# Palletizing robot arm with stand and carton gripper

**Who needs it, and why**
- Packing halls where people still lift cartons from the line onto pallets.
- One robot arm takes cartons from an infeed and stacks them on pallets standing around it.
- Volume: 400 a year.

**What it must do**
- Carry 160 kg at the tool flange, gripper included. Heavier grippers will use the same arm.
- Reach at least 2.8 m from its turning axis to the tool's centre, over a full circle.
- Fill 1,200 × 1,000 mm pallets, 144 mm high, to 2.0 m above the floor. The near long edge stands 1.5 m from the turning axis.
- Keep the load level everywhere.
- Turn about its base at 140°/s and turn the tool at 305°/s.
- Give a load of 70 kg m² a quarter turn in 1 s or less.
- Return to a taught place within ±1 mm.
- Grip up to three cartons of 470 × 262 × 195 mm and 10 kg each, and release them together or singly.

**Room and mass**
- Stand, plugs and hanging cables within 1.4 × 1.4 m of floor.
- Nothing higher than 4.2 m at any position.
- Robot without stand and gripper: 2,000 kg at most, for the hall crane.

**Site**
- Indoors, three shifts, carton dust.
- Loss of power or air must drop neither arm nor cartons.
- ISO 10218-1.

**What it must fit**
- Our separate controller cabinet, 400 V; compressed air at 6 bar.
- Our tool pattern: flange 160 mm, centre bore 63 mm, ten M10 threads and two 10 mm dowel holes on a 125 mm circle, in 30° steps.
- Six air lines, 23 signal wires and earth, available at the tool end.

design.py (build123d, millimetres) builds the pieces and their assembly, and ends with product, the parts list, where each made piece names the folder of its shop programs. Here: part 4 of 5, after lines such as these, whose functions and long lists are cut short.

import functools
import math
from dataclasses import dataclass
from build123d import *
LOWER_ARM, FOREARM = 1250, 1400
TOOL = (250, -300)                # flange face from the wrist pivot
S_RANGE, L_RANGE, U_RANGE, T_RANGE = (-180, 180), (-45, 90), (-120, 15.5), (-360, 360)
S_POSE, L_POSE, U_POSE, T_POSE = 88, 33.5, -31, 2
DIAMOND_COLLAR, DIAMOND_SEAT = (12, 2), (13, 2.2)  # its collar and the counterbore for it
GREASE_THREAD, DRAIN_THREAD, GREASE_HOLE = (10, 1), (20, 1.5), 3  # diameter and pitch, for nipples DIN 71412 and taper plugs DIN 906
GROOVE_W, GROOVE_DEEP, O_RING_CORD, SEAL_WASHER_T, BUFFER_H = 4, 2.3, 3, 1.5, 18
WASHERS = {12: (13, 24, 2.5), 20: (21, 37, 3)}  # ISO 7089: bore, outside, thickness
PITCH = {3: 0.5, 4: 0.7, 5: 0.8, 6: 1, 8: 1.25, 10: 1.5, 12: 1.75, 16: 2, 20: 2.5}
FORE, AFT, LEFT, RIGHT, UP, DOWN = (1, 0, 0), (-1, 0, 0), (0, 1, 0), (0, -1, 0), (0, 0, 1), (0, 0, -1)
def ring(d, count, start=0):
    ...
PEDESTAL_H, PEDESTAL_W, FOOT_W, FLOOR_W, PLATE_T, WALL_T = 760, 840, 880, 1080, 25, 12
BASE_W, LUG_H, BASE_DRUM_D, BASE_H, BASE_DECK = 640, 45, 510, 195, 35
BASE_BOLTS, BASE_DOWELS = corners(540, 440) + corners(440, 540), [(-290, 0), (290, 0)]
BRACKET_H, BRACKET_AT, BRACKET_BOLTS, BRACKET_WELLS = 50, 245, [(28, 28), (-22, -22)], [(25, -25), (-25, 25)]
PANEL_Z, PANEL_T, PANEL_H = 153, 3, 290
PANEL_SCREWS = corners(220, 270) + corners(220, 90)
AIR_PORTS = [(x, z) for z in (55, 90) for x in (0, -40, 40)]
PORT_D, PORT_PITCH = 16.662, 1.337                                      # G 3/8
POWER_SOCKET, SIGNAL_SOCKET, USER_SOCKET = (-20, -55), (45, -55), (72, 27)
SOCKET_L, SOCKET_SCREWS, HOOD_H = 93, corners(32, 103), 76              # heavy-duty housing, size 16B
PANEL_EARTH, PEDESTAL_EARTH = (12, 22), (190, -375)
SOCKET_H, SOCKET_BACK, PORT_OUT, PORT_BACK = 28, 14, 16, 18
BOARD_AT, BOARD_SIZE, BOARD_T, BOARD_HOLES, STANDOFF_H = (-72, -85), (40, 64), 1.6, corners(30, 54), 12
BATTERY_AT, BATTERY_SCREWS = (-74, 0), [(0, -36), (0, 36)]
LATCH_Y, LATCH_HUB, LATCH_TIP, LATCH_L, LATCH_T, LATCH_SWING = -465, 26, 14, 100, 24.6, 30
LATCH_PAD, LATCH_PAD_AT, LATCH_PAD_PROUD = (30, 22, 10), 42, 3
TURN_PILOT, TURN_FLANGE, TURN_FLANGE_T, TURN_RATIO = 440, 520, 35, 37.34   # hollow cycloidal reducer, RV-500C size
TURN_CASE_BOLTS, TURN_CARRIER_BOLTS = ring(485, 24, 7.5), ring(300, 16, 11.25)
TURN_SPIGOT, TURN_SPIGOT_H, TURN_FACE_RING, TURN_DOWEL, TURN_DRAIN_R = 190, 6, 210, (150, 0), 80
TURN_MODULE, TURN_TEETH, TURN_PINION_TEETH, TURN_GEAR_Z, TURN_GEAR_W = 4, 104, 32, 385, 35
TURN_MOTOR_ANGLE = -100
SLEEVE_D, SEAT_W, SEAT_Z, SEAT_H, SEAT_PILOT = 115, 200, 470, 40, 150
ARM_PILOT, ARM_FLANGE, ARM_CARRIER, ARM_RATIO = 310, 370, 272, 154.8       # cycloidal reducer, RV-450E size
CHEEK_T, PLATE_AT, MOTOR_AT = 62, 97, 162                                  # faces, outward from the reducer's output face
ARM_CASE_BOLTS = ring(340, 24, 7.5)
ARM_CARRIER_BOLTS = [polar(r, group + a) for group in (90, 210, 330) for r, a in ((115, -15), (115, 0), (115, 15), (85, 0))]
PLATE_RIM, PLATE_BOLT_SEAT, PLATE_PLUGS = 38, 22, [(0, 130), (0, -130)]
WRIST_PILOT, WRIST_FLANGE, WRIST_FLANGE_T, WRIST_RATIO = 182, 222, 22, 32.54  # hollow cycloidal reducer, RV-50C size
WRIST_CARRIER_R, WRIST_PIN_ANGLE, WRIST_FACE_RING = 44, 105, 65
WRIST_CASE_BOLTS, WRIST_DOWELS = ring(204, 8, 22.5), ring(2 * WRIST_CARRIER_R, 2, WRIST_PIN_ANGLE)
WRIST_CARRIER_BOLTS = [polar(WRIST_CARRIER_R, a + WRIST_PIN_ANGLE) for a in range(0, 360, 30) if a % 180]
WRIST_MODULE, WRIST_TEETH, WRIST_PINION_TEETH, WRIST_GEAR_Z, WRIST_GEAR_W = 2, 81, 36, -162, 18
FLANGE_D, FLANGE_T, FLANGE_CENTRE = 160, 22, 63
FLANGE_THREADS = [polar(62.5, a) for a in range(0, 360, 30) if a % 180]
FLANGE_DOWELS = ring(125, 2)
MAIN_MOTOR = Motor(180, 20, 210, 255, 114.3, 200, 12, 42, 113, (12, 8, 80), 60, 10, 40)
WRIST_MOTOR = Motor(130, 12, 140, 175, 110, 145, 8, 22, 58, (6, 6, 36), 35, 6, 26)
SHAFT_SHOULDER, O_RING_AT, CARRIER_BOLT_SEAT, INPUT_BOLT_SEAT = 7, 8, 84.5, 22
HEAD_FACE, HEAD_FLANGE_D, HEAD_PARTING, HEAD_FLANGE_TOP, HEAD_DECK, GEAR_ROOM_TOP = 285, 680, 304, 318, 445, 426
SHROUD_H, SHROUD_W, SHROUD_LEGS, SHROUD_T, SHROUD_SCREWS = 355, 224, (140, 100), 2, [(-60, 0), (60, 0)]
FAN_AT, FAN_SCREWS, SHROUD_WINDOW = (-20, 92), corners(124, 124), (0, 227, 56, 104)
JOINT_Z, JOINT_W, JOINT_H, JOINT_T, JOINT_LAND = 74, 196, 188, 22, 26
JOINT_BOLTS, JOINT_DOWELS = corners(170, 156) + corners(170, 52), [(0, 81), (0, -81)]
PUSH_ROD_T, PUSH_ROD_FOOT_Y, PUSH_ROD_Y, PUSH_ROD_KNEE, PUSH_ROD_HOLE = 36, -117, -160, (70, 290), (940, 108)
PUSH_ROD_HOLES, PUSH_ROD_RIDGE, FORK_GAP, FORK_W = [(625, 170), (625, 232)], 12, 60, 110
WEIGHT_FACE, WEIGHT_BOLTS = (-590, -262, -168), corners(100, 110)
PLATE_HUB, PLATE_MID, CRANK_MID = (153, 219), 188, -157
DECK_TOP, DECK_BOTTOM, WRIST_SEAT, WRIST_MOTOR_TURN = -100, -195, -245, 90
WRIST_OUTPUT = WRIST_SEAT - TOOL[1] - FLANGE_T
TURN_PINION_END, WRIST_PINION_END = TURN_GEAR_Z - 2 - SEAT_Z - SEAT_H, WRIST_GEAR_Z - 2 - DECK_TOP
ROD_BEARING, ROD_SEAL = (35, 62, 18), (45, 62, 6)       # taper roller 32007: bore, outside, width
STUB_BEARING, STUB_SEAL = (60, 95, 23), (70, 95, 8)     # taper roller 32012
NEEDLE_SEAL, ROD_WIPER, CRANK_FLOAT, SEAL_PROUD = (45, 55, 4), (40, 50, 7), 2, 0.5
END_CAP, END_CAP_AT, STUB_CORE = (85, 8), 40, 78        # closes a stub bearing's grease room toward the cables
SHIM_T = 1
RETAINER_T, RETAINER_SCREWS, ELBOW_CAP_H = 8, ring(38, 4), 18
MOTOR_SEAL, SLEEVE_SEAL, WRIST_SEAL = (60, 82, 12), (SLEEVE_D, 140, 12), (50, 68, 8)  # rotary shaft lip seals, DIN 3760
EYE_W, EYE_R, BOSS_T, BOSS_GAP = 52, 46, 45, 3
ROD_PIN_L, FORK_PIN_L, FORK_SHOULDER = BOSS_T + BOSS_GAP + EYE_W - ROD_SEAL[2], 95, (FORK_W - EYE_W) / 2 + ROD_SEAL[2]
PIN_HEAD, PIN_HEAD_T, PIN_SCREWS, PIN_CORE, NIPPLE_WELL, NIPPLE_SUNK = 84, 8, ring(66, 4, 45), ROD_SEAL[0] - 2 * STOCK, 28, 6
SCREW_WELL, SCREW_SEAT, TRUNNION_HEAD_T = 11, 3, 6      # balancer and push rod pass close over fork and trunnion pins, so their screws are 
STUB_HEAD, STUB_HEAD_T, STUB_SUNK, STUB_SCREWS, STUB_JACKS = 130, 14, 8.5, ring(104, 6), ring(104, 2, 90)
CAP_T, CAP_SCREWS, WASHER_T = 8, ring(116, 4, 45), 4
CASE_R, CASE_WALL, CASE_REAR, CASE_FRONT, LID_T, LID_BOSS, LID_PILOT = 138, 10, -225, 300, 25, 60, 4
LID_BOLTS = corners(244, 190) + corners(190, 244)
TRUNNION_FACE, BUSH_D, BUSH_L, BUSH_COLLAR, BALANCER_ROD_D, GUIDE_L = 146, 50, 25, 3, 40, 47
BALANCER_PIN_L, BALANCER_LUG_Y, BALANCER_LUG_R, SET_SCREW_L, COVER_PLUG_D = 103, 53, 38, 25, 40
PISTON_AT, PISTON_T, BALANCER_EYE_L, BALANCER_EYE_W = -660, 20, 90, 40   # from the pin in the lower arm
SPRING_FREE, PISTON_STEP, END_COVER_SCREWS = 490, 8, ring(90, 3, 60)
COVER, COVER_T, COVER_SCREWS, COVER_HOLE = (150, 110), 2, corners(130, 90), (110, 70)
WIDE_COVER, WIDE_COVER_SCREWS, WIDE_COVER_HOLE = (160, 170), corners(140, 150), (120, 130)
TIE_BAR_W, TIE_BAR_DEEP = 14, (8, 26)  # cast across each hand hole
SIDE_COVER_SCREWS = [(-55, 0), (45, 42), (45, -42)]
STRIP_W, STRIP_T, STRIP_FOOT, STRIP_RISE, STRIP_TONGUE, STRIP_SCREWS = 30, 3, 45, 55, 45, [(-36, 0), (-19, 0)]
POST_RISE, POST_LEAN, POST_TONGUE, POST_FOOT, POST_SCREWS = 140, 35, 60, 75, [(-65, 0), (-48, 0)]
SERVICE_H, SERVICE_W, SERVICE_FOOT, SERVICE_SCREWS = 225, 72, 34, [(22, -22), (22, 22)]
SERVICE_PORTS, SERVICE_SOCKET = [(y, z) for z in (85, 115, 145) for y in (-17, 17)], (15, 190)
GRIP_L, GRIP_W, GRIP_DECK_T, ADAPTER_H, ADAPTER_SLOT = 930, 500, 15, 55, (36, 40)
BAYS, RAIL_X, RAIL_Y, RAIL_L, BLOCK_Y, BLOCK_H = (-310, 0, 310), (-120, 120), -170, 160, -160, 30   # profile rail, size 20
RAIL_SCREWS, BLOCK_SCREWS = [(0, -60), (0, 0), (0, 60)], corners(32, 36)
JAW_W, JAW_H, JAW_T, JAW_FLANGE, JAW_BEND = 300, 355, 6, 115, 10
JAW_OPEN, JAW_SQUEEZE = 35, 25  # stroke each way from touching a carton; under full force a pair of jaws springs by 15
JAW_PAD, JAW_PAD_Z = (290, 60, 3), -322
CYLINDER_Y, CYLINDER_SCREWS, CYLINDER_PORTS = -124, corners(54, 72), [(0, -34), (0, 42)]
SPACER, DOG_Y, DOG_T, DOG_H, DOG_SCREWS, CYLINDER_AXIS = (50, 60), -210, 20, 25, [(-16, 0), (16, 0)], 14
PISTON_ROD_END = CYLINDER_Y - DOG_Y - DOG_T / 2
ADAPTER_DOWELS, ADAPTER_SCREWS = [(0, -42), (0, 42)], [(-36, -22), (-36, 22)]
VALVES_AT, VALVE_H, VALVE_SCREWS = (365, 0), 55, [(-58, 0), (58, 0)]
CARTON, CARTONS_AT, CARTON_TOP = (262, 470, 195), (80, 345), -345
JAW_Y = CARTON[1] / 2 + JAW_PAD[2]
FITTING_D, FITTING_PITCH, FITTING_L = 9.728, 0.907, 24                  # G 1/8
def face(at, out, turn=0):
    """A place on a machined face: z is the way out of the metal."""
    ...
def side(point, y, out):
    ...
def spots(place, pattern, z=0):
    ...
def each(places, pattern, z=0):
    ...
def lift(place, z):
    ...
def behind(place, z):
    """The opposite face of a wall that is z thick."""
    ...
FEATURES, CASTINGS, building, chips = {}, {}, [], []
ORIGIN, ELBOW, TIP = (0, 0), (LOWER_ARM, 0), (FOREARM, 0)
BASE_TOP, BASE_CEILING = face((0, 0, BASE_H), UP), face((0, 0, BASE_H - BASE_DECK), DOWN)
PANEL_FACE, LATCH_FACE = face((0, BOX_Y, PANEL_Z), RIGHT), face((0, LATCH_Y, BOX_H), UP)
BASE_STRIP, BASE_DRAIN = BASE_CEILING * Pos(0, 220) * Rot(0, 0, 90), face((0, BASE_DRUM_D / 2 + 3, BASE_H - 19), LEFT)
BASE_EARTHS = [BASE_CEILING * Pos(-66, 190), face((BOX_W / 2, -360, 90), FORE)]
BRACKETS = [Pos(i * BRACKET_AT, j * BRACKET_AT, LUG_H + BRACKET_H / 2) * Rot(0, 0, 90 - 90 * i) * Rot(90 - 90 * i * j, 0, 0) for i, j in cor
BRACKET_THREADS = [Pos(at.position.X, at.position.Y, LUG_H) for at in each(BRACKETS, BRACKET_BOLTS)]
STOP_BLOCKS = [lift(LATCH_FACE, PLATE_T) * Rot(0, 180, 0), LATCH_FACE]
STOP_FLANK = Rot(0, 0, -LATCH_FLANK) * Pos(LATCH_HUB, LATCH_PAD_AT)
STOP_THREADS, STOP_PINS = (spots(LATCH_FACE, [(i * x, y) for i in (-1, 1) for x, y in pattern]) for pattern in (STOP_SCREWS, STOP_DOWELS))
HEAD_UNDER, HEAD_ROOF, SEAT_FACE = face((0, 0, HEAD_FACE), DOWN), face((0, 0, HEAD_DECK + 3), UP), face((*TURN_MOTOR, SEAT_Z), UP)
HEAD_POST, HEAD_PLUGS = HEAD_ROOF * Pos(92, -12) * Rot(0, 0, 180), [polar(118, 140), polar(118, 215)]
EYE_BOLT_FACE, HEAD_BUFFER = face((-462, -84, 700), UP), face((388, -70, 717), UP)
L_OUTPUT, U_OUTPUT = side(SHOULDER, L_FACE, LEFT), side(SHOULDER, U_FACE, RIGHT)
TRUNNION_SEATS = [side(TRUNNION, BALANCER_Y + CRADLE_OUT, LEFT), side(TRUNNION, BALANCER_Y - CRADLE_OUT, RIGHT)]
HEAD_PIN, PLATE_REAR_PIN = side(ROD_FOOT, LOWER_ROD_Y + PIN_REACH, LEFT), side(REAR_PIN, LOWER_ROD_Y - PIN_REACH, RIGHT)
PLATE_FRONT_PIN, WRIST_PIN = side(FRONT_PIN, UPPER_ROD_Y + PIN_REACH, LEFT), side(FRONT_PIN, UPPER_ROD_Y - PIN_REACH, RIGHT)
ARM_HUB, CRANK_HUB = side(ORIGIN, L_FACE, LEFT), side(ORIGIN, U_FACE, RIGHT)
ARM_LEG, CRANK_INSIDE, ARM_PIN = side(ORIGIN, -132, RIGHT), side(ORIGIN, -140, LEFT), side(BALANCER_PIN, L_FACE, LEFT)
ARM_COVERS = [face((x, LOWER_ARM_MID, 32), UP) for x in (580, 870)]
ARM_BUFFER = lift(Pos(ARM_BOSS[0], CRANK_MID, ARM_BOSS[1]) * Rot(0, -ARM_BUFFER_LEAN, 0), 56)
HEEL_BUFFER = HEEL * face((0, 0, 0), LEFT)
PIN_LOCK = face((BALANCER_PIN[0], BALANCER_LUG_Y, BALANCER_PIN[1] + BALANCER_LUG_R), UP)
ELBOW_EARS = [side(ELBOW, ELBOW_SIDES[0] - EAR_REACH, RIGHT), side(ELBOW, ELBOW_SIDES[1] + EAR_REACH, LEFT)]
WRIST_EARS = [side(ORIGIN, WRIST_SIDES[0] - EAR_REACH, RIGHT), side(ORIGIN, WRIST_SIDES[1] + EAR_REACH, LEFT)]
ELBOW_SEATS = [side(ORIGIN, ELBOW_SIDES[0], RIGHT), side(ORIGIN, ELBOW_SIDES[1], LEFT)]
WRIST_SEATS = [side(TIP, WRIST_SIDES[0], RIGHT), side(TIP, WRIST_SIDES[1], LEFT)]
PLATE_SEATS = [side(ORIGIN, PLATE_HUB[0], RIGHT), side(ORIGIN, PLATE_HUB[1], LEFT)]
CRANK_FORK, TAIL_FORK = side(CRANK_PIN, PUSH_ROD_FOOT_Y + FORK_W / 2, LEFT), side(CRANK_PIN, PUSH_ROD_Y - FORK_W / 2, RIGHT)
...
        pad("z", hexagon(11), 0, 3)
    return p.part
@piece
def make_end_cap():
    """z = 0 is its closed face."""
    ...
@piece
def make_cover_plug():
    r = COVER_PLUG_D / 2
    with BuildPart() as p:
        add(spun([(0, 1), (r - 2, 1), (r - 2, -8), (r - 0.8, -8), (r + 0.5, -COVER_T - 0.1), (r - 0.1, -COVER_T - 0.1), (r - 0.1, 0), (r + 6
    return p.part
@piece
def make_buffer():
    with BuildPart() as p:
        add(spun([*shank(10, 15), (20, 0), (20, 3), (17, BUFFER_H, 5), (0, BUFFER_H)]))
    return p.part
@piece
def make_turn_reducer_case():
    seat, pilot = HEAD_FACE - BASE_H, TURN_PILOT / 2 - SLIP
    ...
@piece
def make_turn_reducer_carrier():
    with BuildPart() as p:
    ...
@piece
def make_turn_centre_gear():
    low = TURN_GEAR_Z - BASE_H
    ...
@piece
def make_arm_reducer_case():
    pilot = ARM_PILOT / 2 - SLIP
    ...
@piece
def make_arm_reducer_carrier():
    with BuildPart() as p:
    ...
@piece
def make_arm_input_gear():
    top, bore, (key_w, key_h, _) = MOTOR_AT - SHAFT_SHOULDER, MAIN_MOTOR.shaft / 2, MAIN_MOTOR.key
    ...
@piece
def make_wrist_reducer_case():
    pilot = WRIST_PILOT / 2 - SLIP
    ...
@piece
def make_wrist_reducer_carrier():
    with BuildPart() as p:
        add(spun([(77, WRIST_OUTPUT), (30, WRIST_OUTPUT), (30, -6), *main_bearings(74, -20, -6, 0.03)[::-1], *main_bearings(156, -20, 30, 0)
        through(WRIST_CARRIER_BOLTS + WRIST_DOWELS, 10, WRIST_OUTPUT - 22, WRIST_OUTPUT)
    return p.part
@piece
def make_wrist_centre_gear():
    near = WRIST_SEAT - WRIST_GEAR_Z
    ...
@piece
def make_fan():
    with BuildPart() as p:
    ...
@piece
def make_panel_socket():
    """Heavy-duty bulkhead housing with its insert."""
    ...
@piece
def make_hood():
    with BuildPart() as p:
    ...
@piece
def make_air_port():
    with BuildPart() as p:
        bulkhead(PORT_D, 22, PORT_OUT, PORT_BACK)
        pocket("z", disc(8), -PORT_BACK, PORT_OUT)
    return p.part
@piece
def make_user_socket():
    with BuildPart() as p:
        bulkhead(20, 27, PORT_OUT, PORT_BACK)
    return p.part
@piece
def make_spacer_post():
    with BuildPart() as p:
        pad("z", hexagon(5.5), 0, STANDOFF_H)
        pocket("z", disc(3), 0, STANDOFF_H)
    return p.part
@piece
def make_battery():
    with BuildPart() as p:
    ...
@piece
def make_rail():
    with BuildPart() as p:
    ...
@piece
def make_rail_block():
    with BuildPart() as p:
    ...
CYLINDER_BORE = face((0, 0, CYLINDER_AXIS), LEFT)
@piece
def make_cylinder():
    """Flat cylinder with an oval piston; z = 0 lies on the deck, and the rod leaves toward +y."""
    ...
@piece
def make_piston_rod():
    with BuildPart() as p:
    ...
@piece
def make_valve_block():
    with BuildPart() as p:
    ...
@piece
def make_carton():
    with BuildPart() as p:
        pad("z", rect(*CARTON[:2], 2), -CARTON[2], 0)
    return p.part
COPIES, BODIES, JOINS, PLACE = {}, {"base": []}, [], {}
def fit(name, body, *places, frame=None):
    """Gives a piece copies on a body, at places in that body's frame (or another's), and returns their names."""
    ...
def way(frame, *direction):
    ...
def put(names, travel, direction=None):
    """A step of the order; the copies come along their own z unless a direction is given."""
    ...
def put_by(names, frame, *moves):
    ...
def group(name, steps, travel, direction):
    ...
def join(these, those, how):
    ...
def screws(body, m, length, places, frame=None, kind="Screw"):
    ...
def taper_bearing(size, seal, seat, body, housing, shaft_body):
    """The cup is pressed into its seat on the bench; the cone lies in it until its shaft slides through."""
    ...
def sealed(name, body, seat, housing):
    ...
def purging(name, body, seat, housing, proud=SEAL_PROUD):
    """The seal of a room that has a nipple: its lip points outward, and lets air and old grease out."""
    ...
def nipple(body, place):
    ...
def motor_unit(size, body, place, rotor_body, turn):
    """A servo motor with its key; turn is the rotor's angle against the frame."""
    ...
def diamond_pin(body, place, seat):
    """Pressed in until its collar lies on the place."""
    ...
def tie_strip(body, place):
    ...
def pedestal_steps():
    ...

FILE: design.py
def turntable_steps():
    head, base = fit("Head", "head", Pos()), fit("Base", "base", Pos())
    reducer = (fit("Turn reducer case", "head", BASE_TOP) + fit("Turn reducer carrier", "base", BASE_TOP)
               + fit("Turn centre gear", "turn gear", BASE_TOP * Rot(0, 0, TURN_MOTOR_ANGLE), frame="head"))
    o_ring = fit("Turn O-ring", "head", Pos(0, 0, HEAD_FACE + O_RING_AT))
    sleeve = join(fit("Turn sleeve", "base", behind(BASE_CEILING, 0)), base, "press")
    aside = put(head, 50) + group("turn reducer", put(reducer, 50) + put(o_ring, 200), 300, DOWN)
    aside += screws("head", 12, 55, spots(HEAD_UNDER, TURN_CASE_BOLTS, TURN_FLANGE_T))
    bench = put(base, 50) + put(sleeve, 150, UP) + diamond_pin("base", BASE_TOP * Pos(*TURN_DOWEL, -DIAMOND_SEAT[1]), base)
    bench += put(fit("Turn face ring", "base", lift(BASE_TOP, -GROOVE_DEEP / 2)), 300) + put(fit("Drain plug", "base", BASE_DRAIN), 30)
    bench += put(join(fit("Dowel 12x50", "base", *(lift(at, -PLATE_T) for at in STOP_PINS)), base, "press"), 60)
    for k, at in enumerate(STOP_BLOCKS, 1):
        block = fit("Stop block", "base", at)
        rubber = join(fit("Latch pad", "base", at * STOP_FLANK * face((LATCH_PAD[2], 0, PLATE_T / 2), AFT)), block, "glue")
        bench += group(f"stop block {k}", put(block, 30) + put(rubber, 20), 60, UP)
    bench += screws("base", 16, 50, [lift(at, PLATE_T) for at in STOP_THREADS])
    bench += put(fit("Stop latch", "latch", lift(LATCH_FACE, 0.1), frame="base"), 60) + put(fit("Shoulder screw", "base", LATCH_FACE), 70)
    bench += put(fit("Transport bracket", "base", *BRACKETS), 60, UP) + screws("base", 16, 80, [lift(at, BRACKET_H) for at in BRACKET_THREADS])
    aside += group("base", bench + put(fit("Earth screw", "base", BASE_EARTHS[0]), 200), 400, DOWN)
    aside += screws("base", 16, 65, spots(BASE_CEILING, TURN_CARRIER_BOLTS)) + put_by(fit("Cable strip", "base", BASE_STRIP), Pos(), (0, 0, -30), (0, 120, 0), (0, 0, -200))
    aside += put(fit("Screw M6x12", "base", *spots(BASE_STRIP, STRIP_SCREWS, STRIP_T)), 200)
    steps = group("turntable", aside, 200, UP)
    for i in (-1, 1):
        seats = [Pos(x, y, LUG_H) for x, y in BASE_BOLTS if x * i > 0]
        for name, z in (("Washer M20", 0), ("Screw M20x70", WASHERS[20][2])):
            steps += put_by(fit(name, "base", *(lift(at, z) for at in seats)), Pos(), (0, 0, 140), (400 * i, 0, 0))
    steps += put(fit("Earth screw", "base", BASE_EARTHS[1]), 15) + put(fit("Earth screw", "base", Pos(*PEDESTAL_EARTH)), 15)
    steps += sealed("Turn sleeve seal", "head", HEAD_ROOF, head) + put(fit("Cable post", "head", HEAD_POST), 800)
    steps += put(fit("Screw M6x12", "head", *spots(HEAD_POST, POST_SCREWS, STRIP_T)), 800)
    return steps + put(fit("Grease plug", "head", *spots(HEAD_ROOF, HEAD_PLUGS)), 20) + put(fit("Buffer", "head", HEAD_BUFFER), 40)


def pinion_steps(size, body, place, rotor_body, turn, name, end, washer, m, length, seat=()):
    """A motor with its pinion, which an axial screw draws against the shaft's shoulder."""
    steps, under = [*motor_unit(size, body, place, rotor_body, turn), *seat], behind(place, -end)
    steps += put(fit(name, rotor_body, place * Rot(0, 0, turn), frame=body), 150, DOWN) + put(fit(washer, rotor_body, under, frame=body), 20)
    return steps + screws(rotor_body, m, length, [lift(under, WASHER_T)], body)


def turn_motor_steps():
    top, shroud_face = lift(SEAT_FACE, SEAT_H), SEAT_FACE * SHROUD_FACE
    seat = fit("Motor seat", "head", SEAT_FACE)
    seat = group("motor seat", put(seat, 50) + sealed("Motor seal", "head", lift(top, -12), seat), 150, DOWN)
    mesh = TURN_MOTOR_ANGLE + 180 / TURN_PINION_TEETH
    steps = [{"group": "turn motor", "steps": pinion_steps("Main", "head", top, "turn rotor", mesh, "Turn pinion", TURN_PINION_END, "End washer", 10, 40, seat)}]
    steps += put_by(["@turn motor"], FRAMES["head"], (0, 0, 103), (0, -400, 0))
    steps += screws("head", 12, 80, spots(top, ring(MAIN_MOTOR.circle, 4, 45), MAIN_MOTOR.flange))
    fan = shroud_face * Pos(*FAN_AT, SHROUD_T)
    aside = put(fit("Motor shroud", "head", shroud_face), 50) + put(fit("Fan", "head", fan), 50) + screws("head", 4, 10, spots(behind(fan, SHROUD_T), FAN_SCREWS))
    return steps + group("shroud", aside, 250, way(FRAMES["head"], *RIGHT)) + screws("head", 6, 12, spots(shroud_face, SHROUD_SCREWS, SHROUD_T))


def balancer_steps():
    forward, piston = way(FRAMES["balancer"], *FORE), face((PISTON_AT, 0, 0), FORE)
    case, lid = fit("Balancer case", "balancer", Pos()), fit("Balancer lid", "balancer", CASE_MOUTH)
    aside = put(case, 50)
    for seat in CASE_TRUNNIONS:
        aside += put(join(fit("Bush", "balancer", seat), case, "press"), 50)
    rod = put(fit("Spring piston", "balancer rod", piston), 50) + put(fit("Balancer rod", "balancer rod", Pos()), 50, forward)
    aside += group("piston", rod + screws("balancer rod", 20, 55, [behind(piston, PISTON_T)]), 600, forward)
    aside += put(fit("Inner spring", "balancer", lift(piston, PISTON_STEP), frame="balancer rod"), 600) + put(fit("Outer spring", "balancer", piston, frame="balancer rod"), 600)
    guides = put(join(fit("Guide bush", "balancer", behind(CASE_MOUTH, LID_PILOT)), lid, "press"), 70) + sealed("Rod wiper", "balancer", lift(CASE_MOUTH, LID_BOSS), lid)
    aside += group("balancer lid", put(lid, 50) + guides, 200, forward) + screws("balancer", 12, 40, spots(CASE_MOUTH, LID_BOLTS, LID_T - 5))
    eye = fit("Balancer eye", "balancer rod", Pos())
    bearing = put(join(fit("Needle bearing outer", "balancer rod", Pos()), eye, "press"), 60, way(FRAMES["head"], *LEFT))
    for mouth in eye_faces(ORIGIN, 0, BALANCER_EYE_W):
        bearing += purging("Needle seal", "balancer rod", mouth, eye, proud=0)  # they lie against the outer ring
    aside += put(fit("Stud", "balancer rod", face((35 - BALANCER_EYE_L, 0, 0), FORE)), 50) + group("balancer eye", put(eye, 50) + bearing, 60, forward)
    steps = group("balancer", aside, 500, UP)
    for seat in TRUNNION_SEATS:
        steps += put(fit("Trunnion pin", "head", seat), 80) + screws("head", 6, 12, spots(seat, PIN_SCREWS, SCREW_SEAT), kind="Thread lock screw")
        steps += nipple("head", lift(seat, PIN_HEAD_T - NIPPLE_SUNK))
    return steps + put(fit("Eye bolt", "head", EYE_BOLT_FACE), 35)

def shoulder_steps():
    arm, crank = fit("Lower arm", "lower arm", Pos()), fit("Crank", "crank", Pos())
    journal = join(fit("Crank journal", "crank", CRANK_HUB), crank, "press")
    rings = fit("Crank bearing outer", "lower arm", ARM_LEG) + join(fit("Crank bearing inner", "crank", ARM_LEG), journal, "press")
    left, right = way(FRAMES["head"], *LEFT), way(FRAMES["head"], *RIGHT)
    aside = put(arm, 50) + put(fit("Buffer", "lower arm", ARM_BUFFER), 40) + put(fit("Buffer", "lower arm", HEEL_BUFFER), 40)
    aside += group("crank", put(crank, 50) + put(journal, 100, left) + put(rings, 60, left), 200, right)
    steps = group("lower arm", aside, 900, way(FRAMES["lower arm"], *FORE))
    pin = fit("Balancer pin", "lower arm", ARM_PIN * Rot(0, 0, 180))
    steps += put_by(pin, FRAMES["head"], (0, -BALANCER_PIN_L - 5, 0), (-150, 0, 400)) + put(fit("Set screw", "lower arm", PIN_LOCK), 30)
    steps += nipple("lower arm", behind(ARM_PIN, BALANCER_PIN_L))
    cover = fit("Balancer cover", "balancer", CASE_END)
    steps += put(cover, 30) + screws("balancer", 6, 12, spots(CASE_END, END_COVER_SCREWS, COVER_T), kind="Button screw")
    steps += put(join(fit("Cover plug", "balancer", lift(CASE_END, COVER_T)), cover, "snap"), 30)
    for name, body, output, hub, turn, sockets in (("shoulder", "lower arm", L_OUTPUT, ARM_HUB, 180, 180), ("elbow", "crank", U_OUTPUT, CRANK_HUB, 0, 0)):
        out, motor = way(FRAMES["head"] * output, *UP), lift(output, MOTOR_AT) * Rot(0, 0, sockets)
        unit = fit("Arm reducer case", "head", output) + fit("Arm reducer carrier", body, hub)
        steps += put(unit, 300) + put(fit("Seal washer M16", body, *spots(hub, ARM_CARRIER_BOLTS, CARRIER_BOLT_SEAT)), 50)
        steps += screws(body, 16, 110, spots(hub, ARM_CARRIER_BOLTS, CARRIER_BOLT_SEAT + SEAL_WASHER_T))
        steps += put(fit("Arm O-ring", "head", lift(output, PLATE_AT + O_RING_AT)), 200)
        plate_ = fit("Motor plate", "head", lift(output, PLATE_AT))
        steps += group(f"{name} motor plate", put(plate_, 50) + sealed("Motor seal", "head", lift(motor, -12), plate_), 200, out)
        steps += screws("head", 12, 80, spots(output, ARM_CASE_BOLTS, PLATE_AT + PLATE_BOLT_SEAT))
        steps += put(fit("Grease plug", "head", *spots(output, PLATE_PLUGS, PLATE_AT + PLATE_RIM - 4)), 50)
        rotor, seat = f"{name} rotor", behind(output, -INPUT_BOLT_SEAT)
        bench = motor_unit("Main", "head", motor, rotor, turn) + put(fit("Arm input gear", rotor, output, frame="head"), 150, way(FRAMES["head"] * seat, *UP))
        bench += put(fit("Seal washer M10", rotor, seat, frame="head"), 30) + screws(rotor, 10, 50, [lift(seat, SEAL_WASHER_T)], "head")
        steps += group(f"{name} motor", bench, 200, out)
        steps += screws("head", 12, 40, spots(motor, ring(MAIN_MOTOR.circle, 4, 45), MAIN_MOTOR.flange))
    return steps


def stub_steps(name, body, ear):
    return put(fit(name, body, ear), 120) + screws(body, 8, 25, spots(ear, STUB_SCREWS, STUB_HEAD_T - STUB_SUNK))


def shimmed_stub_steps(body, ear):
    seat = lift(ear, SHIM_T)
    return put(fit("Stub shim", body, ear), 20) + stub_steps("Stub shaft", body, seat) + nipple(body, lift(seat, STUB_HEAD_T))


def elbow_steps():
    casing, forearm = fit("Elbow casing", "forearm", Pos()), fit("Forearm", "forearm", Pos())
    aside = put(casing, 50) + put(join(fit("Dowel 10x30", "forearm", *spots(JOINT_FACE, JOINT_DOWELS, -14)), casing, "press"), 40)
    aside += put(forearm, 60, way(FRAMES["forearm"], *FORE)) + put(fit("Washer M12", "forearm", *spots(JOINT_FACE, JOINT_BOLTS, JOINT_T)), 20)
    aside += screws("forearm", 12, 45, spots(JOINT_FACE, JOINT_BOLTS, JOINT_T + WASHERS[12][2]))
    aside += put(fit("Buffer", "forearm", CASING_BUFFER), 40)
    for seats, housing, shaft_body in ((ELBOW_SEATS, casing, "lower arm"), (WRIST_SEATS, forearm, "wrist")):
        for seat in seats:
            aside += put(join(fit("End cap", "forearm", lift(seat, -END_CAP_AT)), housing, "press"), 60)
            aside += taper_bearing("Stub", STUB_SEAL, seat, "forearm", housing, shaft_body) + purging("Stub seal", "forearm", seat, housing)
    steps = group("forearm", aside, 300, way(FRAMES["lower arm"], *FORE))
    hub = fit("Levelling plate", "plate", Pos())
    aside = put(hub, 50)
    for seat in PLATE_SEATS:
        aside += taper_bearing("Stub", STUB_SEAL, seat, "plate", hub, "lower arm")
    steps += shimmed_stub_steps("lower arm", ELBOW_EARS[0]) + stub_steps("Elbow shaft", "lower arm", ELBOW_EARS[1])
    steps += group("levelling plate", aside + purging("Stub seal", "plate", PLATE_SEATS[0], hub), 150, way(FRAMES["head"], *LEFT))
    end = side(ELBOW, PLATE_HUB[1] - STUB_SEAL[2], LEFT)
    steps += put(fit("Plate shim", "lower arm", lift(end, -SHIM_T)), 40) + put(fit("Elbow washer", "lower arm", end), 40)
    steps += screws("lower arm", 8, 25, spots(end, RETAINER_SCREWS, RETAINER_T)) + put(fit("Elbow cap", "plate", PLATE_SEATS[1]), 40)
    return steps + screws("plate", 6, 20, spots(PLATE_SEATS[1], CAP_SCREWS, CAP_T)) + nipple("plate", lift(PLATE_SEATS[1], ELBOW_CAP_H))


def wrist_steps():
    housing, tool_flange = fit("Wrist housing", "wrist", Pos()), fit("Tool flange", "tool", Pos())
    unit = (fit("Wrist reducer case", "wrist", WRIST_UNDER) + fit("Wrist reducer carrier", "tool", face((0, 0, WRIST_SEAT - TOOL[1]), DOWN))
            + fit("Wrist centre gear", "wrist gear", WRIST_UNDER * Rot(0, 0, 90), frame="wrist"))
    aside = put(housing, 50) + group("wrist reducer", put(unit, 50) + put(fit("Wrist O-ring", "wrist", behind(WRIST_UNDER, O_RING_AT)), 120), 150, DOWN)
    aside += screws("wrist", 10, 45, spots(WRIST_UNDER, WRIST_CASE_BOLTS, WRIST_FLANGE_T))
    bench = put(tool_flange, 50) + put(join(fit("Wrist sleeve", "tool", Pos()), tool_flange, "press"), 50)
    bench += diamond_pin("tool", lift(FLANGE_PIN, -DIAMOND_SEAT[1]), tool_flange)
    aside += group("tool flange", bench + put(fit("Wrist face ring", "tool", Pos(0, 0, FLANGE_T - GROOVE_DEEP / 2)), 220), 250, DOWN)
    aside += screws("tool", 10, 30, spots(TOOL_FACE, WRIST_CARRIER_BOLTS, -11)) + sealed("Wrist sleeve seal", "wrist", WRIST_DECK, housing)
    aside += put(fit("Grease plug", "wrist", *spots(WRIST_DECK, WRIST_PLUGS)), 20) + put(fit("Grease plug", "wrist", WRIST_DRAIN), 20) + tie_strip("wrist", WRIST_STRIP)
    mesh = 90 + 180 / WRIST_PINION_TEETH
    aside += group("wrist motor", pinion_steps("Wrist", "wrist", WRIST_MOTOR_FACE, "wrist rotor", mesh - WRIST_MOTOR_TURN, "Wrist pinion", WRIST_PINION_END, "Pinion washer", 6, 25), 300, UP)
    aside += screws("wrist", 8, 25, spots(WRIST_MOTOR_FACE, ring(WRIST_MOTOR.circle, 4, 45), WRIST_MOTOR.flange))
    steps = group("wrist", aside, 300, way(FRAMES["forearm"], *FORE))
    for ear in WRIST_EARS:
        steps += shimmed_stub_steps("wrist", ear)
    return steps


def port_steps(body, front, ports, socket):
    steps = []
    for name, nut, places in (("Air port", "Port nut", spots(front, ports)), ("User socket", "Socket nut", spots(front, [socket]))):
        steps += put(fit(name, body, *places), 40) + put(fit(nut, body, *(behind(at, PANEL_T) for at in places)), 30)
    return steps


def service_steps():
    aside = put(fit("Service plate", "wrist", SERVICE_FACE), 50) + port_steps("wrist", SERVICE_FRONT, SERVICE_PORTS, SERVICE_SOCKET)
    steps = group("service plate", aside, 100, UP) + screws("wrist", 6, 12, spots(SERVICE_FACE, SERVICE_SCREWS, STRIP_T))
    return steps + tie_strip("wrist", SERVICE_FACE * SERVICE_STRIP)


def push_rod_steps():
    rod = fit("Push rod", "push rod", Pos())
    aside, pins = put(rod, 50), []
    for body, fork, eyes in (("crank", CRANK_FORK, PUSH_ROD_EYES[:2]), ("forearm", TAIL_FORK, PUSH_ROD_EYES[2:])):
        pin = fit("Fork pin", body, fork)
        for eye in eyes:
            aside += taper_bearing("Rod", ROD_SEAL, eye, "push rod", rod, body) + purging("Rod seal", "push rod", eye, rod)
        pins += put(pin, 110) + screws(body, 6, 12, spots(fork, PIN_SCREWS, SCREW_SEAT), kind="Thread lock screw")
        pins += nipple(body, lift(fork, PIN_HEAD_T - NIPPLE_SUNK))
        pins += put(fit("Pin shim", body, behind(fork, FORK_PIN_L - SHIM_T)), 40)
        pins += put(fit("Fork collar", body, fork), 50, way(PLACE[pin[0]], *DOWN)) + screws(body, 12, 35, [behind(fork, FORK_W)])
    weight = put(fit("Counterweight", "crank", Pos()), 100, way(FRAMES["crank"], *AFT)) + screws("crank", 16, 60, spots(CRANK_END, WEIGHT_BOLTS, 30))
    return group("push rod", aside, 300, way(FRAMES["push rod"], *UP)) + pins + weight


def levelling_rod_steps(body, centres, ends):
    """ends: for each eye, the body that carries its pin, and the pin's seat there."""
    tube = fit(f"{body.capitalize()} tube", body, Pos())
    welding, bearings, pins = put(tube, 50), [], []
    for at, (carrier, seat) in zip((Pos(), Pos(centres, 0) * Rot(0, 180, 0)), ends):
        eye, pin = join(fit("Rod eye", body, at), tube, "weld"), fit("Rod pin", carrier, seat)  # TIG, in a jig that holds the centres
        welding += put(eye, 40, way(PLACE[eye[0]], *AFT))
        near = FRAMES[body].inverse() * PLACE[pin[0]] * Pos(0, 0, -BOSS_T - BOSS_GAP)
        for mouth in (near, behind(near, EYE_W)):
            bearings += taper_bearing("Rod", ROD_SEAL, mouth, body, eye, carrier)
        bearings += purging("Rod seal", body, near, eye)
        end = behind(seat, ROD_PIN_L)
        pins += put(pin, 100) + screws(carrier, 6, 20, spots(seat, PIN_SCREWS, PIN_HEAD_T)) + nipple(carrier, lift(seat, PIN_HEAD_T))
        pins += put(fit("Pin shim", carrier, lift(end, -SHIM_T)), 15) + put(fit("End washer", carrier, end), 15)
        pins += screws(carrier, 10, 20, [lift(end, WASHER_T)], kind="Button screw") + put(join(fit("Eye cap", body, behind(near, EYE_W)), eye, "press"), 20)
    return group(body, welding + bearings, 200, way(FRAMES[body], 1, 0, 1)) + pins


def cover_steps():
    steps = []
    for name, body, at, pattern in (("Wide cover", "lower arm", ARM_COVERS[0], WIDE_COVER_SCREWS), ("Access cover", "lower arm", ARM_COVERS[1], COVER_SCREWS),
                                    ("Access cover", "forearm", FOREARM_COVER, COVER_SCREWS), ("Elbow cover", "forearm", CASING_COVER, SIDE_COVER_SCREWS)):
        steps += put(fit(name, body, at), 100) + screws(body, 6, 12, spots(at, pattern, COVER_T), kind="Button screw")
    return steps


def panel_steps():
    front = lift(PANEL_FACE, PANEL_T)
    aside = put(fit("Connector plate", "base", PANEL_FACE), 20) + port_steps("base", front, AIR_PORTS, USER_SOCKET)
    aside += put(fit("Panel socket", "base", *PANEL_SOCKETS), 40) + screws("base", 4, 10, each(PANEL_SOCKETS, SOCKET_SCREWS, 4))
    aside += put(fit("Spacer post", "base", *spots(BOARD_FACE, BOARD_HOLES)) + fit("Battery", "base", BATTERY_FACE), 30)
    aside += screws("base", 3, 8, spots(front, shifted(BOARD_AT, BOARD_HOLES) + shifted(BATTERY_AT, BATTERY_SCREWS)))
    aside += put(fit("Battery board", "base", lift(BOARD_FACE, STANDOFF_H)), 30) + screws("base", 3, 8, spots(BOARD_FACE, BOARD_HOLES, STANDOFF_H + BOARD_T))
    aside += put(fit("Earth screw", "base", behind(PANEL_FACE * Pos(*PANEL_EARTH), 0)), 15)
    steps = group("connector plate", aside, 80, RIGHT) + screws("base", 6, 12, spots(front, PANEL_SCREWS))
    hoods = [join(fit("Hood", "base", lift(at, SOCKET_H)), [f"Panel socket-{k + 1}"], "clamp")[0] for k, at in enumerate(PANEL_SOCKETS)]
    return steps + put(hoods, 60)


def jaw_steps(body, at):
    jaw = fit("Jaw", body, at, frame="tool")
    rubber = join(fit("Jaw pad", body, at * face((0, 0, JAW_PAD_Z), FORE), frame="tool"), jaw, "glue")
    return group(f"padded {jaw[0]}", put(jaw, 50) + put(rubber, 20), 50, DOWN)


def gripper_steps():
    aside = put(fit("Gripper deck", "tool", behind(GRIP_UNDER, 0)), 20) + put(fit("Long frame bar", "tool", *LONG_BARS), 40)
    aside += put(fit("Short frame bar", "tool", *SHORT_BARS), 40) + screws("tool", 8, 30, FRAME_SCREWS)
    jaw_z = GRIP_UNDER.position.Z - BLOCK_H
    for k, x in enumerate(BAYS):
        body, rails, spacers = f"jaw {k + 1}", RAILS[2 * k:2 * k + 2], SPACERS[2 * k:2 * k + 2]
        blocks = [at * Pos(0, RAIL_Y - BLOCK_Y) for at in rails]
        aside += put(fit("Rail", "tool", *rails), 40) + screws("tool", 5, 20, each(rails, RAIL_SCREWS, 9))
        aside += put(fit("Rail block", body, *blocks, frame="tool"), 160, way(FRAMES["tool"], *RIGHT))
        aside += put(fit("Cylinder", "tool", CYLINDERS[k]) + fit("Piston rod", body, CYLINDERS[k], frame="tool"), 50)
        aside += screws("tool", 6, 25, spots(behind(CYLINDERS[k], GRIP_DECK_T), CYLINDER_SCREWS))
        dog = Pos(x, DOG_Y, jaw_z)
        aside += put(fit("Jaw dog", body, dog, frame="tool"), 50, DOWN) + screws(body, 8, 30, [dog * face((0, -DOG_T / 2, BLOCK_H - CYLINDER_AXIS), RIGHT)], "tool")
        aside += jaw_steps(body, Pos(x, -JAW_Y, jaw_z) * Rot(0, 0, 90))
        aside += screws(body, 5, 12, each(blocks, BLOCK_SCREWS, BLOCK_H + JAW_T), "tool") + screws(body, 6, 16, spots(behind(dog, JAW_T), DOG_SCREWS), "tool")
        aside += put(fit("Jaw spacer", "tool", *spacers), 50) + jaw_steps("tool", Pos(x, JAW_Y, jaw_z) * Rot(0, 0, -90))
        aside += screws("tool", 5, 50, each(spacers, BLOCK_SCREWS, BLOCK_H + JAW_T))
    aside += put(fit("Valve block", "tool", VALVES), 60) + screws("tool", 6, 20, spots(VALVES, VALVE_SCREWS, 8))
    aside += put(fit("Check valve", "tool", VALVES * VALVE_INLET), 30) + put(fit("Pressure switch", "tool", VALVES * VALVE_GAUGE), 30)
    aside += put(join(fit("Dowel 10x30", "tool", GRIP_TOP * Pos(*ADAPTER_DOWELS[0], -14)), ["Gripper deck-1"], "press"), 40)
    aside += diamond_pin("tool", GRIP_TOP * Pos(*ADAPTER_DOWELS[1]) * Rot(0, 0, 90), ["Gripper deck-1"])
    aside += put(fit("Gripper adapter", "tool", Pos()), 60) + screws("tool", 8, 30, spots(GRIP_UNDER, ADAPTER_SCREWS))
    steps = diamond_pin("tool", TOOL_FACE * Pos(*FLANGE_DOWELS[1]), ["Tool flange-1"])
    steps += group("gripper", aside, 150, DOWN) + screws("tool", 10, 90, spots(GRIP_UNDER, FLANGE_THREADS))
    return steps + put(fit("Carton", "tool", *(Pos(x, 0, CARTON_TOP) for x in CARTONS_AT)), 200, DOWN)


def plan():
    steps = pedestal_steps() + turntable_steps() + balancer_steps() + shoulder_steps() + turn_motor_steps() + elbow_steps() + wrist_steps() + push_rod_steps()
    steps += levelling_rod_steps("lower rod", LOWER_ARM, [("head", HEAD_PIN), ("plate", PLATE_REAR_PIN)])
    steps += levelling_rod_steps("upper rod", FOREARM, [("plate", PLATE_FRONT_PIN), ("wrist", WRIST_PIN)])
    return steps + service_steps() + cover_steps() + panel_steps() + gripper_steps()


# ================================================================ bill of materials
BLUE, BLACK, YELLOW, IRON, STEEL, ALLOY, SHEET = "#1b4fb4 paint", "black paint", "#e0b010 paint", "ductile iron", "mild steel S235", "alloy steel 42CrMo4", "steel DC01"
MADE = {
    (STEEL, BLACK): ["Floor plate", "Pedestal foot", "Pedestal top", "Pedestal wall", "Pedestal web"],
    (IRON, BLUE): ["Base", "Head", "Motor plate", "Motor seat", "Lower arm", "Crank", "Push rod", "Elbow casing", "Levelling plate", "Balancer case", "Balancer lid", "Balancer eye"],
    (IRON, YELLOW): ["Transport bracket"],
    ("cast steel", BLUE): ["Counterweight", "Rod eye"],
    ("aluminium A356", BLUE): ["Forearm", "Wrist housing"],
    ("structural steel S355", BLUE): ["Lower rod tube", "Upper rod tube", "Stop block"],
    ("structural steel S355", "zinc steel"): ["Stop latch"],
    ("structural steel S355", "blackened steel"): ["Turn sleeve", "Wrist sleeve"],
    (ALLOY, BLUE): ["Rod pin", "Fork pin", "Fork collar", "Trunnion pin", "Stub shaft", "Elbow shaft"],
    (ALLOY, "blackened steel"): ["Crank journal", "Tool flange"],
    ("case-hardening steel 16MnCr5", "blackened steel"): ["Balancer pin"],
    ("steel C45", "blackened steel"): ["End washer", "Elbow washer", "Pinion washer", "Spring piston"],
    ("aluminium 6061-T6", BLUE): ["Eye cap", "Elbow cap"],
    ("aluminium 6061-T6", "aluminium"): ["Gripper adapter", "Gripper deck", "Long frame bar", "Short frame bar", "Jaw spacer", "Jaw dog"],
    ("case-hardening steel 16MnCr5", "steel"): ["Turn pinion", "Wrist pinion"],
    ("hardened shaft steel", "chrome"): ["Balancer rod"],
    ("spring steel", "blackened steel"): ["Outer spring", "Inner spring"],
    (SHEET, BLUE): ["Access cover", "Wide cover", "Elbow cover", "Balancer cover"],
    (SHEET, BLACK): ["Motor shroud"],
    (SHEET, "zinc steel"): ["Connector plate", "Cable strip", "Cable post", "Service plate"],
    ("stainless steel 304", "stainless steel"): ["Jaw", "Stub shim", "Plate shim", "Pin shim"],
    ("rubber NBR", "black rubber"): ["Jaw pad", "Latch pad"],
    ("FR4", "green"): ["Battery board"],
}


def thread(m, z0, z1, pattern=(ORIGIN,), male=False, pitch=None, place=Pos()):
    return [{"male": male, "d": m, "pitch": pitch or PITCH[m], "from": list((place * Pos(x, y, z0)).position), "to": list((place * Pos(x, y, z1)).position)} for x, y in pattern]


def bought(name, finish, grams, threads=None, material="steel", **more):
    return {"bought": name, "finish": finish, "material": material, "grams": grams, **({"threads": threads} if threads else {}), **more}

def pieces():
    turn, arm, wrist = "hollow cycloidal reducer RV-500C, 37.34:1", "cycloidal reducer RV-450E, 154.8:1", "hollow cycloidal reducer RV-50C, 32.54:1"
    guide, cylinder = "profile rail guide HGH20CA x 160", "flat air cylinder 32 x 60, double acting, 6 bar"
    listed = {name: {"folder": name.lower().replace(" ", "_"), "material": material, "finish": finish} for (material, finish), names in MADE.items() for name in names}
    for prefix, standard in (("Screw ", "ISO4762 "), ("Thread lock screw ", "ISO4762 "), ("Button screw ", "ISO7380 "), ("Dowel ", "ISO2338 "), ("Washer ", "ISO7089 ")):
        listed |= {name: {"bought": name.replace(prefix, standard)} for name in COPIES if name.startswith(prefix)}
    for entry in listed.values():
        taps = [f for f in FEATURES.get(f"make_{entry.get('folder')}", []) if f["kind"] == "tapped"]
        if taps:
            entry["threads"] = [thread(f["m"], 0, -f["depth"], pitch=f["pitch"], place=at)[0] for f in taps for at in f["places"]]
    for size, motor, name, grams in (("Main", MAIN_MOTOR, "AC servo motor 400 V 5.5 kW 35 N m 21 A, wound for 3800 rpm, with 24 V brake and absolute encoder", (17500, 6500, 2600, 400)),
                                     ("Wrist", WRIST_MOTOR, "AC servo motor 400 V 1.3 kW 8.3 N m 5.4 A, wound for 4000 rpm, with shaft oil seal, 24 V brake and absolute encoder", (6000, 2000, 1300, 300))):
        listed |= {f"{size} motor": bought(name, BLACK, grams[0]), f"{size} brake": bought(name, "zinc steel", grams[2]), f"{size} encoder": bought(name, "black plastic", grams[3]),
                   f"{size} rotor": bought(name, "steel", grams[1], thread(motor.end_thread, -motor.shaft_length, 26 - motor.shaft_length)),
                   f"{size} key": bought("parallel key DIN 6885 A {} x {} x {}".format(*motor.key), "steel", round(math.prod(motor.key) * 0.0076))}
    for name, rings, kind, grams in (("Rod bearing", ("cup", "cone"), "taper roller bearing 32007", (80, 140)), ("Stub bearing", ("cup", "cone"), "taper roller bearing 32012", (210, 380)),
                                     ("Crank bearing", ("outer", "inner"), "sealed spherical roller bearing BS2-2211-2RS, 55 x 100 x 31", (440, 560)),
                                     ("Needle bearing", ("outer",), "needle bearing NK 45/30", (130,))):
        listed |= {f"{name} {part}": bought(kind, "steel", g) for part, g in zip(rings, grams)}
    for name, sizes in SEALS.items():
        rubber = "FKM" if sizes is MOTOR_SEAL else "NBR"  # the seals on the large motors' gears run fast and hot
        listed[name] = bought("rotary shaft lip seal {} x {} x {} {}".format(*sizes, rubber), "black rubber", round(sizes[1] * sizes[2] / 25), material=f"rubber {rubber}")
    return listed | {
        "Turn reducer case": bought(turn, BLUE, 62000), "Turn centre gear": bought(turn, "steel", 22000),
        "Turn reducer carrier": bought(turn, "steel", 92000, thread(16, 0, 34, TURN_CARRIER_BOLTS)),
        "Arm reducer case": bought(arm, BLUE, 24000), "Arm reducer carrier": bought(arm, "steel", 40000), "Arm input gear": bought(arm, "steel", 1600),
        "Wrist reducer case": bought(wrist, BLUE, 5600), "Wrist centre gear": bought(wrist, "steel", 2800),
        "Wrist reducer carrier": bought(wrist, "steel", 7400, thread(10, WRIST_OUTPUT, WRIST_OUTPUT - 22, WRIST_CARRIER_BOLTS)),
        **{f"{name} O-ring": {"bought": f"ORING {pilot - 5}x3"} for name, pilot in (("Turn", TURN_PILOT), ("Arm", ARM_PILOT), ("Wrist", WRIST_PILOT))},
        **{f"{name} face ring": {"bought": f"ORING {bore}x{O_RING_CORD}"} for name, bore in (("Turn", TURN_FACE_RING), ("Wrist", WRIST_FACE_RING))},
        **{f"Seal washer M{m}": bought(f"bonded seal washer M{m}, steel with NBR lip", "zinc steel", m / 5) for m in (10, 16)},
        **{name: bought(f"flanged bush, graphite-plugged bronze, 40 x 50 x {length + BUSH_COLLAR}", "bronze", 7 * length, material="phosphor bronze")
           for name, length in (("Bush", BUSH_L), ("Guide bush", GUIDE_L))},
        "Diamond pin 10x16": bought("diamond locating pin 10 x 16 with collar, hardened and ground, shank m6, head 9.95", "steel", 8),
        "Stud": {"bought": "ROD M20x70"}, "Socket nut": {"bought": "ISO4035 M20x1.5"}, "Set screw": {"bought": f"ISO4026 M10x{SET_SCREW_L}"},
        "Earth screw": {"bought": "ISO4762 M6x10", "finish": "zinc steel"},
        "End cap": bought("sealing end cap {} x {} NBR".format(*END_CAP), "black rubber", 60, material="rubber NBR"),
        "Rod wiper": bought("press-in rod wiper {} x {} x {} NBR".format(*ROD_WIPER), "black rubber", 14, material="rubber NBR"),
        "Cover plug": bought(f"push-in blanking plug {COVER_PLUG_D}", "#1b4fb4 plastic", 8, material="LDPE"),
        "Anchor": bought("bonded floor anchor M20 with washer and nut", "zinc steel", 250),
        "Shoulder screw": bought("shoulder screw ISO 7379 20 x 25, M16", "zinc steel", 170, thread(16, 0, -22, male=True)),
        "Eye bolt": bought("lifting eye bolt DIN 580 M20", "zinc steel", 450, thread(20, 0, -30, male=True)),
        "Grease plug": bought("taper screw plug DIN 906 M10x1", "zinc steel", 4, thread(GREASE_THREAD[0], 0, -8, male=True, pitch=GREASE_THREAD[1])),
        "Drain plug": bought("taper screw plug DIN 906 M20x1.5", "zinc steel", 20, thread(DRAIN_THREAD[0], 0, -10, male=True, pitch=DRAIN_THREAD[1])),
        "Grease nipple": bought("grease nipple DIN 71412 A M10x1", "zinc steel", 6, thread(GREASE_THREAD[0], 0, -5.5, male=True, pitch=GREASE_THREAD[1])),
        "Buffer": bought("rubber-faced stop buffer 40 x 18 with M10 stud", "black rubber", 60, thread(10, 0, -15, male=True)),
        "Fan": bought("axial fan 150 mm 24 V 18 W with guard", "black plastic", 650, thread(4, 0, 12, FAN_SCREWS), "aluminium"),
        "Panel socket": bought("heavy-duty bulkhead socket, size 16B, modular insert 500 V 40 A, with locking clip", "aluminium", 330, material="aluminium"),
        "Hood": bought("heavy-duty hood plug, size 16B, high, side entry with M40 conduit gland, 500 V 40 A", "aluminium", 480, material="aluminium"),
        "Air port": bought("bulkhead air fitting G3/8 for 8 mm hose", "nickel", 45, thread(PORT_D, 0, -PORT_BACK, male=True, pitch=PORT_PITCH), "brass"),
        "Port nut": bought("lock nut G3/8", "nickel", 10, thread(PORT_D, 0, 6, pitch=PORT_PITCH), "brass"),
        "User socket": bought("round panel socket, 24 pins, 3 A", "nickel", 60, thread(20, 0, -PORT_BACK, male=True, pitch=1.5), "brass"),
        "Spacer post": bought("hexagon spacer M3 x 12", "brass", 2, thread(3, 0, STANDOFF_H), "brass"),
        "Battery": bought("lithium battery pack 3.6 V 4 Ah, not rechargeable, with lead and holder", "black plastic", 55, thread(3, 0, 7, BATTERY_SCREWS), "ABS"),
        "Rail": bought(guide, "steel", 350), "Rail block": bought(guide, "steel", 300, thread(5, BLOCK_H, BLOCK_H - 8, BLOCK_SCREWS)),
        "Cylinder": bought(cylinder, "aluminium", 420, thread(6, 0, 12, CYLINDER_SCREWS), "aluminium"),
        "Piston rod": bought(cylinder, "chrome", 120, thread(8, PISTON_ROD_END, PISTON_ROD_END - 14, place=CYLINDER_BORE)),
        # Without current the valves clamp; without supply the check valve keeps the air in, and the switch stops the robot.
        "Valve block": bought("manifold with three spring-return 5/2 solenoid valves 24 V 1 W", "aluminium", 750,
                              [thread(FITTING_D, 0, -10, pitch=FITTING_PITCH, place=port)[0] for port in (VALVE_INLET, VALVE_GAUGE)], "aluminium"),
        "Check valve": bought("non-return valve G1/8 for 6 mm hose", "nickel", 20, thread(FITTING_D, 0, -7, male=True, pitch=FITTING_PITCH), "brass"),
        "Pressure switch": bought("pressure switch G1/8, 24 V, opens under 4.5 bar", "nickel", 35, thread(FITTING_D, 0, -7, male=True, pitch=FITTING_PITCH), "brass"),
        "Carton": bought("filled carton 470 x 262 x 195", "#b08a52 paint", 10000, material="card", prop=True),
    }


SEALS = {"Rod seal": ROD_SEAL, "Stub seal": STUB_SEAL, "Motor seal": MOTOR_SEAL, "Turn sleeve seal": SLEEVE_SEAL, "Wrist sleeve seal": WRIST_SEAL, "Needle seal": NEEDLE_SEAL}


# ================================================================ motion
def hinge(name, on, moves, frame=None, axis=LEFT, **more):
    frame = frame or FRAMES[moves]
    return {"name": name, "type": "hinge", "on": on, "moves": moves, "at": list(frame.position), "axis": way(frame, *axis), **more}


def from_pose(limits, pose):
    return [limit - pose for limit in limits]


def joints():
    head, wrist = FRAMES["head"], FRAMES["wrist"]
    # The controller keeps lower arm and forearm between 33 and 170 degrees apart, so each of the two has its whole range with the other set accordingly.
    return [
        hinge("turn", "base", "head", head * BASE_TOP, UP, range=from_pose(S_RANGE, S_POSE)),
        hinge("shoulder", "head", "lower arm", range=from_pose(L_RANGE, L_POSE), after={"elbow": -12 - U_POSE}),
        hinge("elbow", "head", "crank", axis=RIGHT, range=from_pose(U_RANGE, U_POSE), after={"shoulder": 63 - L_POSE}),
        hinge("forearm pivot", "lower arm", "forearm"),
        hinge("push rod pivot", "crank", "push rod", FRAMES["push rod"] * Pos(0, PUSH_ROD_FOOT_Y)),
        hinge("plate pivot", "lower arm", "plate", FRAMES["plate"] * Pos(0, sum(PLATE_HUB) / 2)),
        hinge("lower rod pivot", "head", "lower rod"),
        hinge("upper rod pivot", "plate", "upper rod"),
        hinge("wrist pivot", "forearm", "wrist"),
        hinge("flange", "wrist", "tool", wrist * Pos(TOOL[0], 0, WRIST_SEAT), UP, range=from_pose(T_RANGE, T_POSE)),
        hinge("balancer pivot", "head", "balancer"),
        hinge("balancer stroke", "balancer", "balancer rod", FRAMES["balancer"] * Pos(CASE_FRONT, 0), FORE) | {"type": "slide", "range": [478 - PULL.length, 606 - PULL.length]},
        hinge("latch", "base", "latch", FRAMES["base"] * LATCH_FACE, UP, range=[-LATCH_SWING, LATCH_SWING]),
        hinge("turn gear", "head", "turn gear", head * Pos(0, 0, HEAD_FACE), UP),
        hinge("turn rotor", "head", "turn rotor", head * lift(SEAT_FACE, SEAT_H), UP),
        hinge("shoulder rotor", "head", "shoulder rotor", head * lift(L_OUTPUT, MOTOR_AT), UP),
        hinge("elbow rotor", "head", "elbow rotor", head * lift(U_OUTPUT, MOTOR_AT), UP),
        hinge("wrist gear", "wrist", "wrist gear", wrist * Pos(TOOL[0], 0, WRIST_SEAT), UP),
        hinge("wrist rotor", "wrist", "wrist rotor", wrist * WRIST_MOTOR_FACE, UP),
        *(hinge(f"jaw {k + 1}", "tool", f"jaw {k + 1}", FRAMES["tool"] * at * CYLINDER_BORE, UP) | {"type": "slide", "range": [-JAW_SQUEEZE, JAW_OPEN]} for k, at in enumerate(CYLINDERS)),
    ]


def loop(a, b, frame):
    return {"between": [a, b], "at": list(frame.position), "axis": way(frame, *LEFT)}


def pose(s, l, u, t, jaws=0):
    return {"turn": s - S_POSE, "shoulder": l - L_POSE, "elbow": u - U_POSE, "flange": t - T_POSE, **{f"jaw {k + 1}": jaws for k in range(len(BAYS))}}


# ================================================================ wiring (inside runs
# Supply rails, all from the controller's cabinet, whose stop circuit opens the drive contactors and lets the brakes fall:
#   400 V from four servo amplifiers, by the power socket: S, L and U motors 21 A (53 A peak) in screened single cores, T motor 5.4 A (15 A peak) in a screened cable
#   Earth, by the power socket: the four motors, the connector plate and the base, and from the base to the pedestal; motor screens end on the plugs' shells
#   24 V from the brake board, by the power socket: four brakes, 1.1 A and 0.4 A; 24 V for the fan, 0.8 A; all insulated for 600 V
#   5 V, 0.15 A and a twisted serial pair for each encoder, screened and with a drain wire, by the signal socket
#   3.6 V from the battery behind the connector plate, by the battery board, twin crimps in the signal socket and the encoder cables, keeps the encoders counting
#   24 V from the I/O board, by the user sockets (23 wires and earth): three gripper valves, 0.05 A each, and the pressure switch
#   Air at 6 bar by six hoses to the wrist; one of them feeds the gripper's valves through the check valve
HOSE_D, BUNDLE_R, ARM_BUNDLE_R = 8, 23.5, 16
EARTH_WIRE = "6 mm2 flex green-yellow"
CORE_COLOURS = ["white", "brown", "green", "yellow", "grey", "pink", "blue", "red", "black", "violet", "orange", "white-green"]


def end(copy, by, at, **more):
    """A wire end at a place on a copy; z is the way out."""
    frame = PLACE[copy] * at
    return {"on": copy, "by": by, "at": list(frame.position), "out": way(frame, *UP), "row": way(frame, *FORE), **more}


def tie(copy, above):
    """A tie round a strip's tongue and the bundle that lies on it."""
    frame = PLACE[copy] * Pos(STRIP_TONGUE / 2 + 3, 0, STRIP_RISE + STRIP_T + above)
    return {"tie": copy, "at": list(frame.position), "along": way(frame, *FORE)}


def bar_tie(copy, cover):
    """A tie round the bar in a hand hole and the bundle under it; it is closed before the cover goes on."""
    frame = PLACE[copy] * lift(cover, -TIE_BAR_DEEP[1] - ARM_BUNDLE_R)
    return {"tie": copy, "at": list(frame.position), "along": way(frame, *FORE)}


def earth(copy, out):
    return {"on": copy, "by": "ring M6", "at": list(PLACE[copy].position), "out": list(out), "row": way(PLACE[copy], *UP)}


def solder_cups(copy):
    cups = spots(PLACE[copy], ring(14, 16) + ring(7.5, 8), -PORT_BACK)
    return end(copy, "solder", face((0, 0, -PORT_BACK), DOWN), pins={str(n): list(at.position) for n, at in enumerate(cups, 1)})


def hose(a, b, d=HOSE_D):
    return {"kind": "blue PU hose", "d": d, "from": a, "to": b}
